**Gripper for one pocket of an umbrella tool magazine**

**Who needs it**
- Machining-centre owners whose worn pockets drop tools. One gripper holds one CAT40 holder by its flange.
- Sold as a complete spare set, 1,500 a year, mid-priced.

**Goals**
- Holds a 5 kg tool, its centre of mass up to 100 mm below the groove, against 0.5 g outward.
- Keeps the holder's drive slot within 1° either way.
- Takes and releases a spindle-clamped holder with at most 150 N from the carousel's slide, up to 0.8 mm off centre.
- A wrongly set change height must leave nothing bent.
- Worn parts changed from above in 10 minutes with hand tools.
- At most 250 g.

**Must fit**
- Holder, ASME B5.50: hardened flange 63.55 mm; 60° groove, root 56.25 mm, flanks meeting at radius 25.65 mm; drive slots 16.1 to 16.4 mm wide, floors 22.8 and 25 mm from the axis. One slot faces the carousel. The spindle's own keys enter the slots from above.
- Spindle nose: 88.9 mm across, 11.1 mm above the groove's centre. Leave 0.5 mm free at the set height.
- Carousel: 20 pockets, holder axes on radius 300 mm. Each pocket has two tapped holes, 1/4-20 UNC, 56 mm apart, on a line 32 mm behind the holder's axis. Nothing may cross into the next pocket's 18° sector.
- Between pockets stands a pin, 4.76 mm across and 14 mm high, on radius 220 mm. The gripper may rest on it.
- The change height above the carousel can be set.

**Environment**
- Indoors, under a hood, with coolant mist and chips. No power or air at the pocket.

**Maker**
- A small precision machine shop. No money for dies or moulds; one person assembles by hand.

---

**What the holder and the carousel demand**

I design for 5.5 kg, a tenth over the brief: 54 N, or 27 N on each side of the flange. The spindle still clamps the holder as the carousel slides in, so the holder cannot step aside. The gripper must open around it, close by itself and hold without power.

Coordinates start midway between the tapped holes. The holder's axis lies 32 mm in front and the stop pins 34.4 mm to each side and 50.7 mm behind.

**Opening around a holder that cannot move**

| Option | Result |
|---|---|
| Two pivoted fingers, closed by a spring | Each nose yields alone, and a worn finger can be changed. Chosen |
| One fixed and one moving jaw | The fixed nose would overlap the holder by 2.6 mm, and the holder cannot yield |
| One-piece spring fork | An arm 8 mm deep and 60 mm long, spread 2.5 mm, sees 1.5 × 210,000 × 8 × 2.5 / 60² = 1,750 MPa. Thinner arms tie force to stroke, and one worn nose scraps the fork |

The pivots go on the tapped holes, so the two mounting screws also carry the fingers.

The jaw is an arc of radius 29.6 mm that wraps 24° past the holder's centre. Its end closes in by 29.6 × (1 − cos 24°) = 2.6 mm, or about 2.5 mm after rounding. That takes a 3.2° swing. A wrap of 12° would catch only 0.6 mm, less than the permitted centring error. A wrap of 35° would need 5.4 mm and about twice the swing.

**Closing force in a low space**

The screws stand 42.5 mm from the holder's axis, under the spindle's nose.

| Option | Result |
|---|---|
| Torsion spring at each pivot | 64 N × 55 mm = 3,500 N·mm needs wire of about 3.1 mm at 1,200 MPa. Only 0.7 mm is free above the screw heads |
| One compression spring between the tails | Lies behind the spindle's nose and loads both fingers equally. Chosen |

The spring is 15.3 mm across, of 2 mm wire, with 14 active coils. Its rate is 70,000 × 2⁴ / (8 × 13.3³ × 14) = 4.25 N/mm. Wire of 2.1 mm with 10.5 coils would give 6.74 N/mm, and dry jaws would then take up to 195 N from the slide. From 59 mm free the spring is fitted at 50 mm.

| Position | Swing | Spring force |
|---|---|---|
| Empty, tails on the pins | −1° | 30 N |
| Holder seated | 0° | 38 N |
| Holder passing | 3.2° | 64 N |
| Holder passing 1 mm off centre | 4.5° and 1.9° | 64 N |
| Both fingers at their limit | 4.5° | 75 N |

Even with both fingers at 4.5° the spring is 41 mm long, against 32 mm solid. The wire then sees about 390 MPa. A lug on each tail keeps the spring in place.

**Carrying the tool in the groove**

The groove's mouth is 2 × (31.78 − 25.65) × tan 30° = 7.1 mm wide, so 8 mm plate would not enter. I take 6 mm plate, ground to 5.6 mm. Bevels at the groove's angle bear on both flanks and stay 1.5 mm off the root. They are equal on both faces, so one finger, turned over, serves either side.

The weight tips each finger on the front edge of the plate below it, 12.1 mm ahead of the pivot. The washer holds it down behind: 27 × 19.9 / 18.6 = 29 N.

A holder that comes in too high is worse. I estimate 220 N of lift at each nose. The finger then sees about 100 MPa, which is harmless. The washer's rim takes 220 × 56.1 / 19.7 = 630 N, about 900 MPa if 8 mm of rim shares it, so the washer is hardened to 43 HRC (yield about 1,150 MPa).

**Free fingers under tight screws**

Each screw clamps washer, sleeve and key plate into a solid column. At 9.5 N·m it pulls about 9,500 / (0.2 × 6.35) = 7.5 kN. The sleeve is 5.7 mm long, so the 5.6 mm finger keeps 0.1 mm of end play. On the diameter it has 0.05 mm.

Above the groove's centre stand half a sleeve (2.85 mm), a washer (1.2 mm) and the head (6.35 mm): 10.4 mm, which leaves 0.7 mm. A 2 mm washer would hit the spindle.

**Keeping the slot's angle**

The spindle's keys come from above, so the key lies under the fingers. Its tab is 15.8 mm wide and ends 0.3 mm short of the shallower slot floor. On screws a full 6.35 mm across, key plate, sleeve and bore can shift it 0.125 mm sideways against the holder, less than the 0.15 mm free on each side in the narrowest slot. Thread crests can be 0.2 mm smaller and would let it shift 0.325 mm, too far for that slot. So each screw has a plain 6.35 mm shank, 9.9 mm long, which goes through the sleeve and 3 mm into the key plate. It ends 2.6 mm above the carousel, which leaves two pitches for the thread to run out. The plate's two lobes, which support the fingers, clear the flange by at least 0.6 mm.

**Making 1,500 sets without dies**

| Piece | Material | Process | What it asks of the shape |
|---|---|---|---|
| Finger (2) | Wear steel 450 HB | Laser-cut, ground flat; bore, jaw and bevels machined; tumbled, blackened | One thickness, lug in the outline, machining stock on jaw and bore |
| Key plate | Wear steel 450 HB | Laser-cut, ground flat, drilled; tab milled while screwed down by its own holes; tumbled, blackened | Relief corners that a cutter can enter |
| Sleeve (2) | Case-hardening steel 16MnCr5 | Turned, case-hardened, tumbled, ground outside and on both ends, blackened | Plain tube with grinding stock |
| Washer (2) | Steel C45 | Turned in one chucking, hardened, tumbled, ground flat, blackened | Two flat faces to grind |
| Spring | Stainless steel 304 | Coiled, ends closed and flat, passivated | Room to squeeze it over a lug |
| Screw (2) | Alloy steel 42CrMo4 | Made to order: 1/4-20 × 7/8 in, ASME B18.3, but with a plain shank | 9.7 mm enters the carousel, 1.5 diameters |

The wear steel is hard as sold, so the long fingers need no heat treatment that could warp them.

**Assembly on the carousel**

1. Lay the key plate over the tapped holes, tab toward the holder.
2. Add greased sleeves, fingers and washers. A washer works either way up.
3. Fit the screws with thread locker, tighten to 9.5 N·m and check that both fingers swing.
4. Put the spring over one lug and squeeze it past the other, which takes about 58 N.
5. Grease the jaws. Set the groove's centre about 8.4 mm above the carousel.

**Check against the brief**

| Target | Verdict |
|---|---|
| Hold 5 kg against 0.5 g | To be tested; estimated limit 0.7 g with greased jaws. With the centre of mass 100 mm below the groove, 0.5 g also tilts the holder with 27 × 100 = 2,700 N·mm, which wedges the jaws open. That the limit covers this isn't shown and has to be worked out before release; if it doesn't, the spring or the wrap must change |
| Slot within 1° | Met with the rigid tab: (0.3 + 0.125) / 30.5 gives 0.8° in the widest slot. Without the plain shanks, threads 0.2 mm smaller would allow 1.2°. The yielding tab has yet to show that it keeps to 1° |
| At most 150 N in or out | To be tested: estimated 70 N greased and up to 195 × 4.25 / 6.74 = 123 N dry, which leaves 27 N for the yielding tab's drag |
| 0.8 mm off centre | Missed: the fingers open far enough (1 mm needs 4.5°), but the tab has only 0.15 to 0.3 mm free on each side in the slot |
| Wrong height bends nothing | To be tested if the holder is too high, with about 900 MPa in the washer; missed if more than 0.7 mm too low, where the spindle strikes the screw heads. These must be lower, by as much as the height can be set wrong, which I have to ask the buyer, and still take 9.5 N·m. Then a holder that is too low must be tested as well |
| 250 g | Met: 228 g |
| 0.5 mm under the spindle | Met: 0.7 mm at the set height |
| Stay in the sector | Met: neighbouring tails stay 3.8 mm apart, key plates 4.9 mm |
| Change in 10 minutes | To be timed: two screws and one spring, all from above |
| Mist and chips | To be tested; black oxide needs its oil film |
| No power or air | Met |
| Mid price | Not costed |

**Weak spots**

- The tab needs the holder almost in line. With 0.8 mm free on each side it would enter off centre, but the holder could then turn 1.5°. So the tab must become a separate piece that yields 0.8 mm either way and springs back to the middle; its spring has yet to be worked out, and must hold it within 30.5 × tan 1° − 0.425 = 0.1 mm of the middle to keep the slot within 1°.
- The jaws must stay greased. Dry, they no longer draw a short-seated holder home. How long grease lasts in the mist has yet to be tested, to set a greasing interval.
- A groove more than about 0.6 mm too high loads the washers heavily. They should survive a mishap, not daily use. A height left wrong repeats the load at every change, so the rim's fatigue has to be worked out; if it fails, the washers must be thicker and the screw heads lower still.
- The spring lies 0.8 mm above the carousel. It can sink 0.4 mm on its lugs, and a tilted finger takes most of the rest, so it may rub. The lugs must become slightly wider, to let it sink less.
- Off the carousel the fingers have no stop and the spring goes slack, so the set is assembled in place.

The model below still has the rigid tab, the high screw heads and the narrow lugs. I won't release the gripper until all three are changed.

design.py (build123d, millimetres) builds the pieces and their assembly, and ends with product, the parts list, where each made piece names the folder of its shop programs. Its other words: bodies: what moves as one, the first standing still; joints: a tree, each at 0 in the pose drawn; holds_by: the pair that keeps a setting, or hand, or load; springs: their two ends; order: each copy with the way it comes from, and how far; show: about six seconds of the product at work; stands: false if it is held, hung or bolted down; mounted: what a wall, door or bench holds; hosted: borne by the machine named in part_of; part_of: the larger machine; carries: the load of its use; yearly: how many are made in a year; spec: the ratings, loads, sizes and flows of such a product.

FILE: design.py
"""Pocket gripper of an umbrella tool magazine, for CAT40 holders. The fingers stand as on a seated holder."""
from math import cos, radians, sin, sqrt, tan

from build123d import *


# CAT40 holder (ASME B5.50, SK40 alike): flange 63.55, 60 degree groove with a root of 56.25, drive slot 16.1
GROOVE_ANGLE = 60
GROOVE_APEX_R = 25.65  # where the groove's flanks would meet
SLOT_FLOOR = 25  # the shallower drive slot, from the holder's axis
HOLDER_Y = -32  # the holder's axis, in front of the pivots
SPINDLE_FACE, SPINDLE_GAP = 11.1, 0.7  # the spindle's nose above the groove's centre, and above the screw heads

# Carousel: two tapped holes a pocket, and a 3/16 stop pin, 14 high, on the line between each two pockets.
# The tails of an empty pocket rest on these pins, which centre its mouth and keep its spring loaded
POCKETS, POCKET_CIRCLE_R = 20, 300
STOP_PIN_D, STOP_CIRCLE_R = 4.76, 220
HALF_POCKET = radians(180 / POCKETS)
STOP_X, STOP_Y = STOP_CIRCLE_R * sin(HALF_POCKET), HOLDER_Y + POCKET_CIRCLE_R - STOP_CIRCLE_R * cos(HALF_POCKET)

PIVOT_X = 28
PLATE_STOCK, PLATE_T = 6, 5.6  # fingers and key plate are cut from one plate and ground on both faces
EDGE = 0.4  # chamfer on plate edges and bores

# Spring
SPRING_D, WIRE, ACTIVE_COILS = 15.3, 2, 14
SPRING_Y, SPRING_FITTED = 55, 50
SPRING_FREE = 59  # 4.25 N/mm: presses with 38 N on a seated holder and 30 N on the stop pins

# Finger: origin in the middle of the pivot bore, +x outward, +y toward the tail
FINGER_W = 21
BORE = 10  # H7
TAIL_Y, TAIL_W = 63, 4.5
SEAT_X, SEAT_Y, SEAT_R = SPRING_FITTED / 2 - PIVOT_X, 45, 1
SHOULDER_Y, HIP_Y = 35.5, -4
LUG_L, LUG_R = 6.5, 4
LUG_W, LUG_ROOT_R = 9.8, 0.6  # centres the spring's end coil clear of the carousel
JAW_R = 29.6  # the jaw's land; the bevels beside it bear on both flanks of the CAT40 groove
NOSE_ANGLE = 24  # how far the jaw wraps past the holder's centre
TIP_X, TIP_Y, TIP_W = 0.5, -50, 8.5
TAIL_R, TIP_R, NOSE_R, CORNER_R, HIP_R = 1.5, 2, 2, 3, 30
FLANK = tan(radians(GROOVE_ANGLE / 2))
BEVEL_W = GROOVE_APEX_R + PLATE_T / 2 / FLANK - JAW_R

# Key plate: origin on its underside, midway between the pivots
KEY_BACK_X, KEY_BACK_Y, KEY_END_Y = 38, 12.5, -1
KEY_HOLE = 6.5
LOBE_IN_X, LOBE_OUT_X, LOBE_Y = 26, 34, -12.5
TAB_W, TAB_GAP = 15.8, 0.3
TAB_Y = HOLDER_Y + SLOT_FLOOR + TAB_GAP
RELIEF_Y, RELIEF_R, RELIEF_ARC_R = 2.7, 2.75, 35
KEY_BACK_R, TAB_R = 1.5, 2

# Sleeve: 0.05 of running play and 0.1 of end play for the finger
SLEEVE_D, SLEEVE_L, SLEEVE_EDGE = BORE - 0.05, PLATE_T + 0.1, 0.2
SLEEVE_BORE = 6.4  # a close fit on the screw, which locates the pivot

# Socket head cap screw 1/4-20 UNC x 7/8 (ASME B18.3), which goes 1.5 diameters into the carousel plate
SCREW_D, SCREW_PITCH, SCREW_L = 6.35, 1.27, 22.2
SHANK_L = 9.9  # plain through washer and sleeve and 3 into the key plate, which it locates; made to order
HEAD_D, HEAD_H, SCREW_EDGE = 9.5, 6.35, 0.6
SOCKET_AF, SOCKET_MOUTH = 4.76, 5.8
SOCKET_DEPTH, SOCKET_POINT = 3.2, 1

# Washer: the left one lies crown down, the right one crown up; either face is flat over the finger
WASHER_D, CROWN_R, CROWN_W, WASHER_EDGE = 15.5, 2, 1.25, 0.2
CROWN_H = CROWN_R - sqrt(CROWN_R**2 - CROWN_W**2)
WASHER_T = SPINDLE_FACE - SPINDLE_GAP - HEAD_H - SLEEVE_L / 2  # 1.2
WASHER_HOLE = 7.1  # clears the fillet under the screw's head
WASHER_HRC = 43  # hardened through, since its thin rim alone holds the finger down

# Heights above the screws' tips
HEAD_Z = SCREW_L
WASHER_Z = HEAD_Z - WASHER_T
SLEEVE_Z = WASHER_Z - SLEEVE_L
KEY_Z = SLEEVE_Z - PLATE_T
FINGER_Z = SLEEVE_Z + SLEEVE_L / 2


def round_corners(builder, corners):
    """Rounds each corner (x, y, radius) of the sketch or line that is being built."""
    for x, y, radius in corners:
        fillet(builder.vertices().sort_by_distance((x, y, 0))[0], radius)


def jaw_corners(stock=0):
    """Heel, nose and both corners of the tip, with stock for milling if asked."""
    r, wrap = JAW_R - stock, radians(NOSE_ANGLE)
    return [
        (-FINGER_W / 2, HOLDER_Y + sqrt(r**2 - (PIVOT_X - FINGER_W / 2) ** 2), CORNER_R),
        (r * cos(wrap) - PIVOT_X, HOLDER_Y - r * sin(wrap), NOSE_R),
        (TIP_X - stock, TIP_Y - stock, TIP_R),
        (TIP_X + TIP_W, TIP_Y - stock, TIP_R),
    ]


def finger_outline(stock=0):
    heel, *nose = jaw_corners(stock)
    corners = [
        *nose,
        (FINGER_W / 2, HIP_Y, HIP_R),
        (SEAT_X + TAIL_W, TAIL_Y, TAIL_R),
        (SEAT_X, TAIL_Y, SEAT_R),
        (SEAT_X, SPRING_Y + LUG_W / 2, LUG_ROOT_R),
        (SEAT_X - LUG_L, SPRING_Y + LUG_W / 2, LUG_R),
        (SEAT_X - LUG_L, SPRING_Y - LUG_W / 2, LUG_R),
        (SEAT_X, SPRING_Y - LUG_W / 2, LUG_ROOT_R),
        (SEAT_X, SEAT_Y, CORNER_R),
        (-FINGER_W / 2, SHOULDER_Y, CORNER_R),
        heel,
    ]
    points = [c[:2] for c in corners]
    with BuildSketch() as outline:
        with BuildLine():
            Polyline(points)
            RadiusArc(points[-1], points[0], JAW_R - stock)
        make_face()
        round_corners(outline, corners)
    return outline.face()


def bevel_path():
    """The edge that runs in the holder's groove: jaw, nose, lead-in and tip."""
    corners = jaw_corners()
    points = [c[:2] for c in corners]
    with BuildLine() as path:
        RadiusArc(points[0], points[1], JAW_R)
        Polyline(points[1:])
        round_corners(path, corners[1:3])
    return path.wire()


def make_finger():
    outline, path = finger_outline(), bevel_path()
    with BuildPart() as finger:
        extrude(outline, PLATE_T / 2, both=True)
        Hole(BORE / 2)
        chamfer(finger.faces().filter_by(Axis.Z).edges(), EDGE)
        # The same bevel on both faces lets one finger serve either side
        across = Plane(path @ 0 + Vector(0, 0, PLATE_T / 2), x_dir=Vector(0, 0, 1).cross(path % 0), z_dir=path % 0)
        with BuildSketch(across):
            Polygon((2 * BEVEL_W, BEVEL_W * FLANK), (-BEVEL_W, BEVEL_W * FLANK), (-BEVEL_W, -2 * BEVEL_W * FLANK), align=None)
        bevel = sweep(path=path, mode=Mode.SUBTRACT)
        mirror(bevel, Plane.XY, mode=Mode.SUBTRACT)
    return finger.part


def key_outline(stock=0):
    """The key plate in plan, with stock on the tab for milling if asked."""
    right = [
        (KEY_BACK_X, KEY_BACK_Y, KEY_BACK_R),
        (KEY_BACK_X + (KEY_BACK_Y - KEY_END_Y) * tan(HALF_POCKET), KEY_END_Y, CORNER_R),
        (LOBE_OUT_X, LOBE_Y, CORNER_R),
        (LOBE_IN_X, LOBE_Y, CORNER_R),
        (TAB_W / 2 + stock, RELIEF_Y - stock / 3, RELIEF_R),
        (TAB_W / 2 + stock, TAB_Y - stock, TAB_R),
    ]
    points = [c[:2] for c in right]
    with BuildSketch() as outline:
        with BuildLine():
            Polyline((0, KEY_BACK_Y), *points[:4])
            RadiusArc(points[4], points[3], RELIEF_ARC_R)  # clears the holder's flange
            Polyline(*points[4:], (0, TAB_Y - stock))
            mirror(about=Plane.YZ)
        make_face()
        round_corners(outline, right + [(-x, y, r) for x, y, r in right])
    return outline.face()


def make_key_plate():
    outline = key_outline()
    with BuildPart() as key:
        extrude(outline, PLATE_T, dir=(0, 0, 1))
        with Locations((-PIVOT_X, 0), (PIVOT_X, 0)):
            Hole(KEY_HOLE / 2)
        underside, top = key.faces().filter_by(Axis.Z).sort_by(Axis.Z)
        chamfer(underside.edges() + top.outer_wire().edges(), EDGE)  # the sleeves keep their whole seat on top
    return key.part


def make_sleeve():
    with BuildPart() as sleeve:
        with BuildSketch():
            Circle(SLEEVE_D / 2)
        extrude(amount=SLEEVE_L)
        chamfer(sleeve.edges().filter_by(GeomType.CIRCLE), SLEEVE_EDGE)
        Hole(SLEEVE_BORE / 2)
    return sleeve.part


def make_washer():
    rim, hole = WASHER_D / 2, WASHER_HOLE / 2
    with BuildPart() as washer:
        with BuildSketch(Plane.XZ):
            with BuildLine():
                sides = Polyline((rim, WASHER_T - CROWN_H), (rim, WASHER_EDGE), (rim - WASHER_EDGE, 0),
                                 (hole, 0), (hole, WASHER_T), (rim - CROWN_W, WASHER_T))
                RadiusArc(sides @ 1, sides @ 0, CROWN_R)
            make_face()
        revolve(axis=Axis.Z)
    return washer.part


def make_spring():
    with BuildPart() as spring:
        with BuildSketch():
            Circle(SPRING_D / 2)
            Circle(SPRING_D / 2 - WIRE, mode=Mode.SUBTRACT)
        extrude(amount=SPRING_FITTED)
    return spring.part


def make_screw():
    with BuildPart() as screw:
        with BuildSketch():
            Circle(HEAD_D / 2)
        extrude(amount=HEAD_H)
        with BuildSketch():
            Circle(SCREW_D / 2)
        extrude(amount=-SCREW_L)
        rims = screw.edges().sort_by(Axis.Z)
        chamfer([rims[0], rims[-1]], SCREW_EDGE)
        with BuildSketch(Plane.XY.offset(HEAD_H)):
            RegularPolygon(SOCKET_AF / 2, 6, major_radius=False)
        extrude(amount=-SOCKET_DEPTH, mode=Mode.SUBTRACT)
        with BuildSketch(Plane.XZ):  # the socket's chamfered mouth and dished floor
            floor = HEAD_H - SOCKET_DEPTH
            Polygon((0, HEAD_H), (0, HEAD_H - SOCKET_MOUTH / 2), (SOCKET_MOUTH / 2, HEAD_H), align=None)
            Polygon((0, floor), (0, floor - SOCKET_POINT), (SOCKET_POINT, floor - SOCKET_POINT), (SOCKET_AF / 2 - 0.1, floor), align=None)
        revolve(axis=Axis.Z, mode=Mode.SUBTRACT)
    return screw.part


if __name__ == "__main__":
    key_plate, finger, sleeve = make_key_plate(), make_finger(), make_sleeve()
    washer, spring, screw = make_washer(), make_spring(), make_screw()
    assembly = Compound(children=[
        Location((0, 0, KEY_Z)) * key_plate,  # Key plate-1
        Location((-PIVOT_X, 0, SLEEVE_Z)) * sleeve,  # Sleeve-1
        Location((PIVOT_X, 0, SLEEVE_Z)) * sleeve,  # Sleeve-2
        Location((-PIVOT_X, 0, FINGER_Z), (0, 180, 0)) * finger,  # Finger-1
        Location((PIVOT_X, 0, FINGER_Z)) * finger,  # Finger-2
        Location((-SPRING_FITTED / 2, SPRING_Y, FINGER_Z), (0, 90, -90)) * spring,  # Spring-1
        Location((-PIVOT_X, 0, HEAD_Z), (0, 180, 0)) * washer,  # Washer-1
        Location((PIVOT_X, 0, WASHER_Z)) * washer,  # Washer-2
        Location((-PIVOT_X, 0, HEAD_Z)) * screw,  # Screw-1
        Location((PIVOT_X, 0, HEAD_Z)) * screw,  # Screw-2
    ])

# Swing of a finger: on the carousel's stop pin, as a centred holder passes, and as one passes 1 off centre
EMPTY, PASSING, OPEN = -1, 3.2, 4.5
CLOSING_TORQUE = 1400  # N mm, rated on each finger over its whole swing
TOOL_WEIGHT = 54  # N, a tool of 5.5 kg
PUSH_IN = 150  # N, on the tab if a holder is pushed home with its slot out of line
PLATE = "wear steel 450 HB"  # hard as sold, so that noses, bores and tab need no hardening

product = {
    "name": "Tool magazine pocket gripper, CAT40",
    "yearly": 1500,
    "part_of": "umbrella tool magazine of a machining centre",
    "stands": False,
    "mounted": ["Key plate-1", "Screw-1", "Screw-2"],
    "pieces": {
        "Key plate": {"folder": "key_plate", "material": PLATE, "finish": "blackened steel"},
        "Finger": {"folder": "finger", "material": PLATE, "finish": "blackened steel"},
        "Sleeve": {"folder": "sleeve", "material": "case-hardening steel 16MnCr5", "finish": "blackened steel"},
        "Washer": {"folder": "washer", "material": "steel C45", "finish": "blackened steel"},
        "Spring": {"folder": "spring", "material": "stainless steel 304", "finish": "stainless steel"},
        "Screw": {"bought": f"socket head cap screw 1/4-20 x 7/8 ASME B18.3, made to order with plain shank {SCREW_D} x {SHANK_L}", "material": "alloy steel 42CrMo4",
                  "finish": "blackened steel", "hosted": True,
                  "threads": [{"male": True, "d": SCREW_D, "pitch": SCREW_PITCH, "from": [0, 0, -SHANK_L], "to": [0, 0, -SCREW_L]}]},
    },
    "bodies": {"frame": ["Key plate-1"], "left finger": ["Finger-1"], "right finger": ["Finger-2"]},
    # The holder opens the fingers, and the spring shuts them on it or on the carousel's stop pins
    "joints": [
        {"name": f"{side} jaw", "type": "hinge", "on": "frame", "moves": f"{side} finger", "at": [way * PIVOT_X, 0, FINGER_Z],
         "axis": [0, 0, way], "range": [EMPTY, OPEN], "holds_by": "load"}
        for side, way in (("left", -1), ("right", 1))
    ],
    "springs": [{"copy": "Spring-1", "from": ["left finger", [-SPRING_FITTED / 2, SPRING_Y, FINGER_Z]],
                 "to": ["right finger", [SPRING_FITTED / 2, SPRING_Y, FINGER_Z]]}],
    "order": [
        {"put": ["Key plate-1"]},
        {"put": ["Sleeve-1", "Sleeve-2"], "from": [0, 0, 1], "travel": 20},
        {"put": ["Finger-1", "Finger-2"], "from": [0, 0, 1], "travel": 20},  # bores and faces greased
        {"put": ["Washer-1", "Washer-2"], "from": [0, 0, 1], "travel": 20},
        {"put": ["Screw-1", "Screw-2"], "from": [0, 0, 1], "travel": 35},  # screwed into the carousel with thread locker at 9.5 Nm
        {"put": ["Spring-1"], "from": [0, 0, 1], "travel": 20},  # over one lug, then squeezed by hand past the other
    ],
    "show": [
        {"move": {"left jaw": angle, "right jaw": angle}, "seconds": seconds}
        for angle, seconds in ((EMPTY, 0.6), (PASSING, 1.4), (0, 0.4), (0, 1), (PASSING, 1.4), (EMPTY, 0.5), (0, 0.7))
    ],
    "carries": [{"on": ["Finger-1", "Finger-2"], "newtons": TOOL_WEIGHT}],
    "spec": {
        "size": [80, 113, 28.5],
        "grams": 228,
        "work": [{"drive": jaw, "by": "spring", "out": jaw, "travel": OPEN - EMPTY, "newtons": CLOSING_TORQUE}
                 for jaw in ("left jaw", "right jaw")],
        "mates": [["Screw-1", "1/4-20"], ["Screw-2", "1/4-20"], ["Finger-1", "CAT40 flange groove jaw"],
                  ["Finger-2", "CAT40 flange groove jaw"], ["Key plate-1", "CAT40 drive slot key"],
                  ["Finger-1", f"carousel stop pin {STOP_PIN_D}", [-STOP_X, STOP_Y, KEY_Z], [0, 0, 1]],
                  ["Finger-2", f"carousel stop pin {STOP_PIN_D}", [STOP_X, STOP_Y, KEY_Z], [0, 0, 1]]],
        "loads": [
            {"on": "Finger-1", "newtons": TOOL_WEIGHT / 2, "way": [0, 0, -1], "at": [-JAW_R, HOLDER_Y, FINGER_Z]},
            {"on": "Finger-2", "newtons": TOOL_WEIGHT / 2, "way": [0, 0, -1], "at": [JAW_R, HOLDER_Y, FINGER_Z]},
            {"on": "Key plate-1", "newtons": PUSH_IN, "way": [0, 1, 0], "at": [0, TAB_Y, KEY_Z + PLATE_T / 2]},
        ],
    },
}
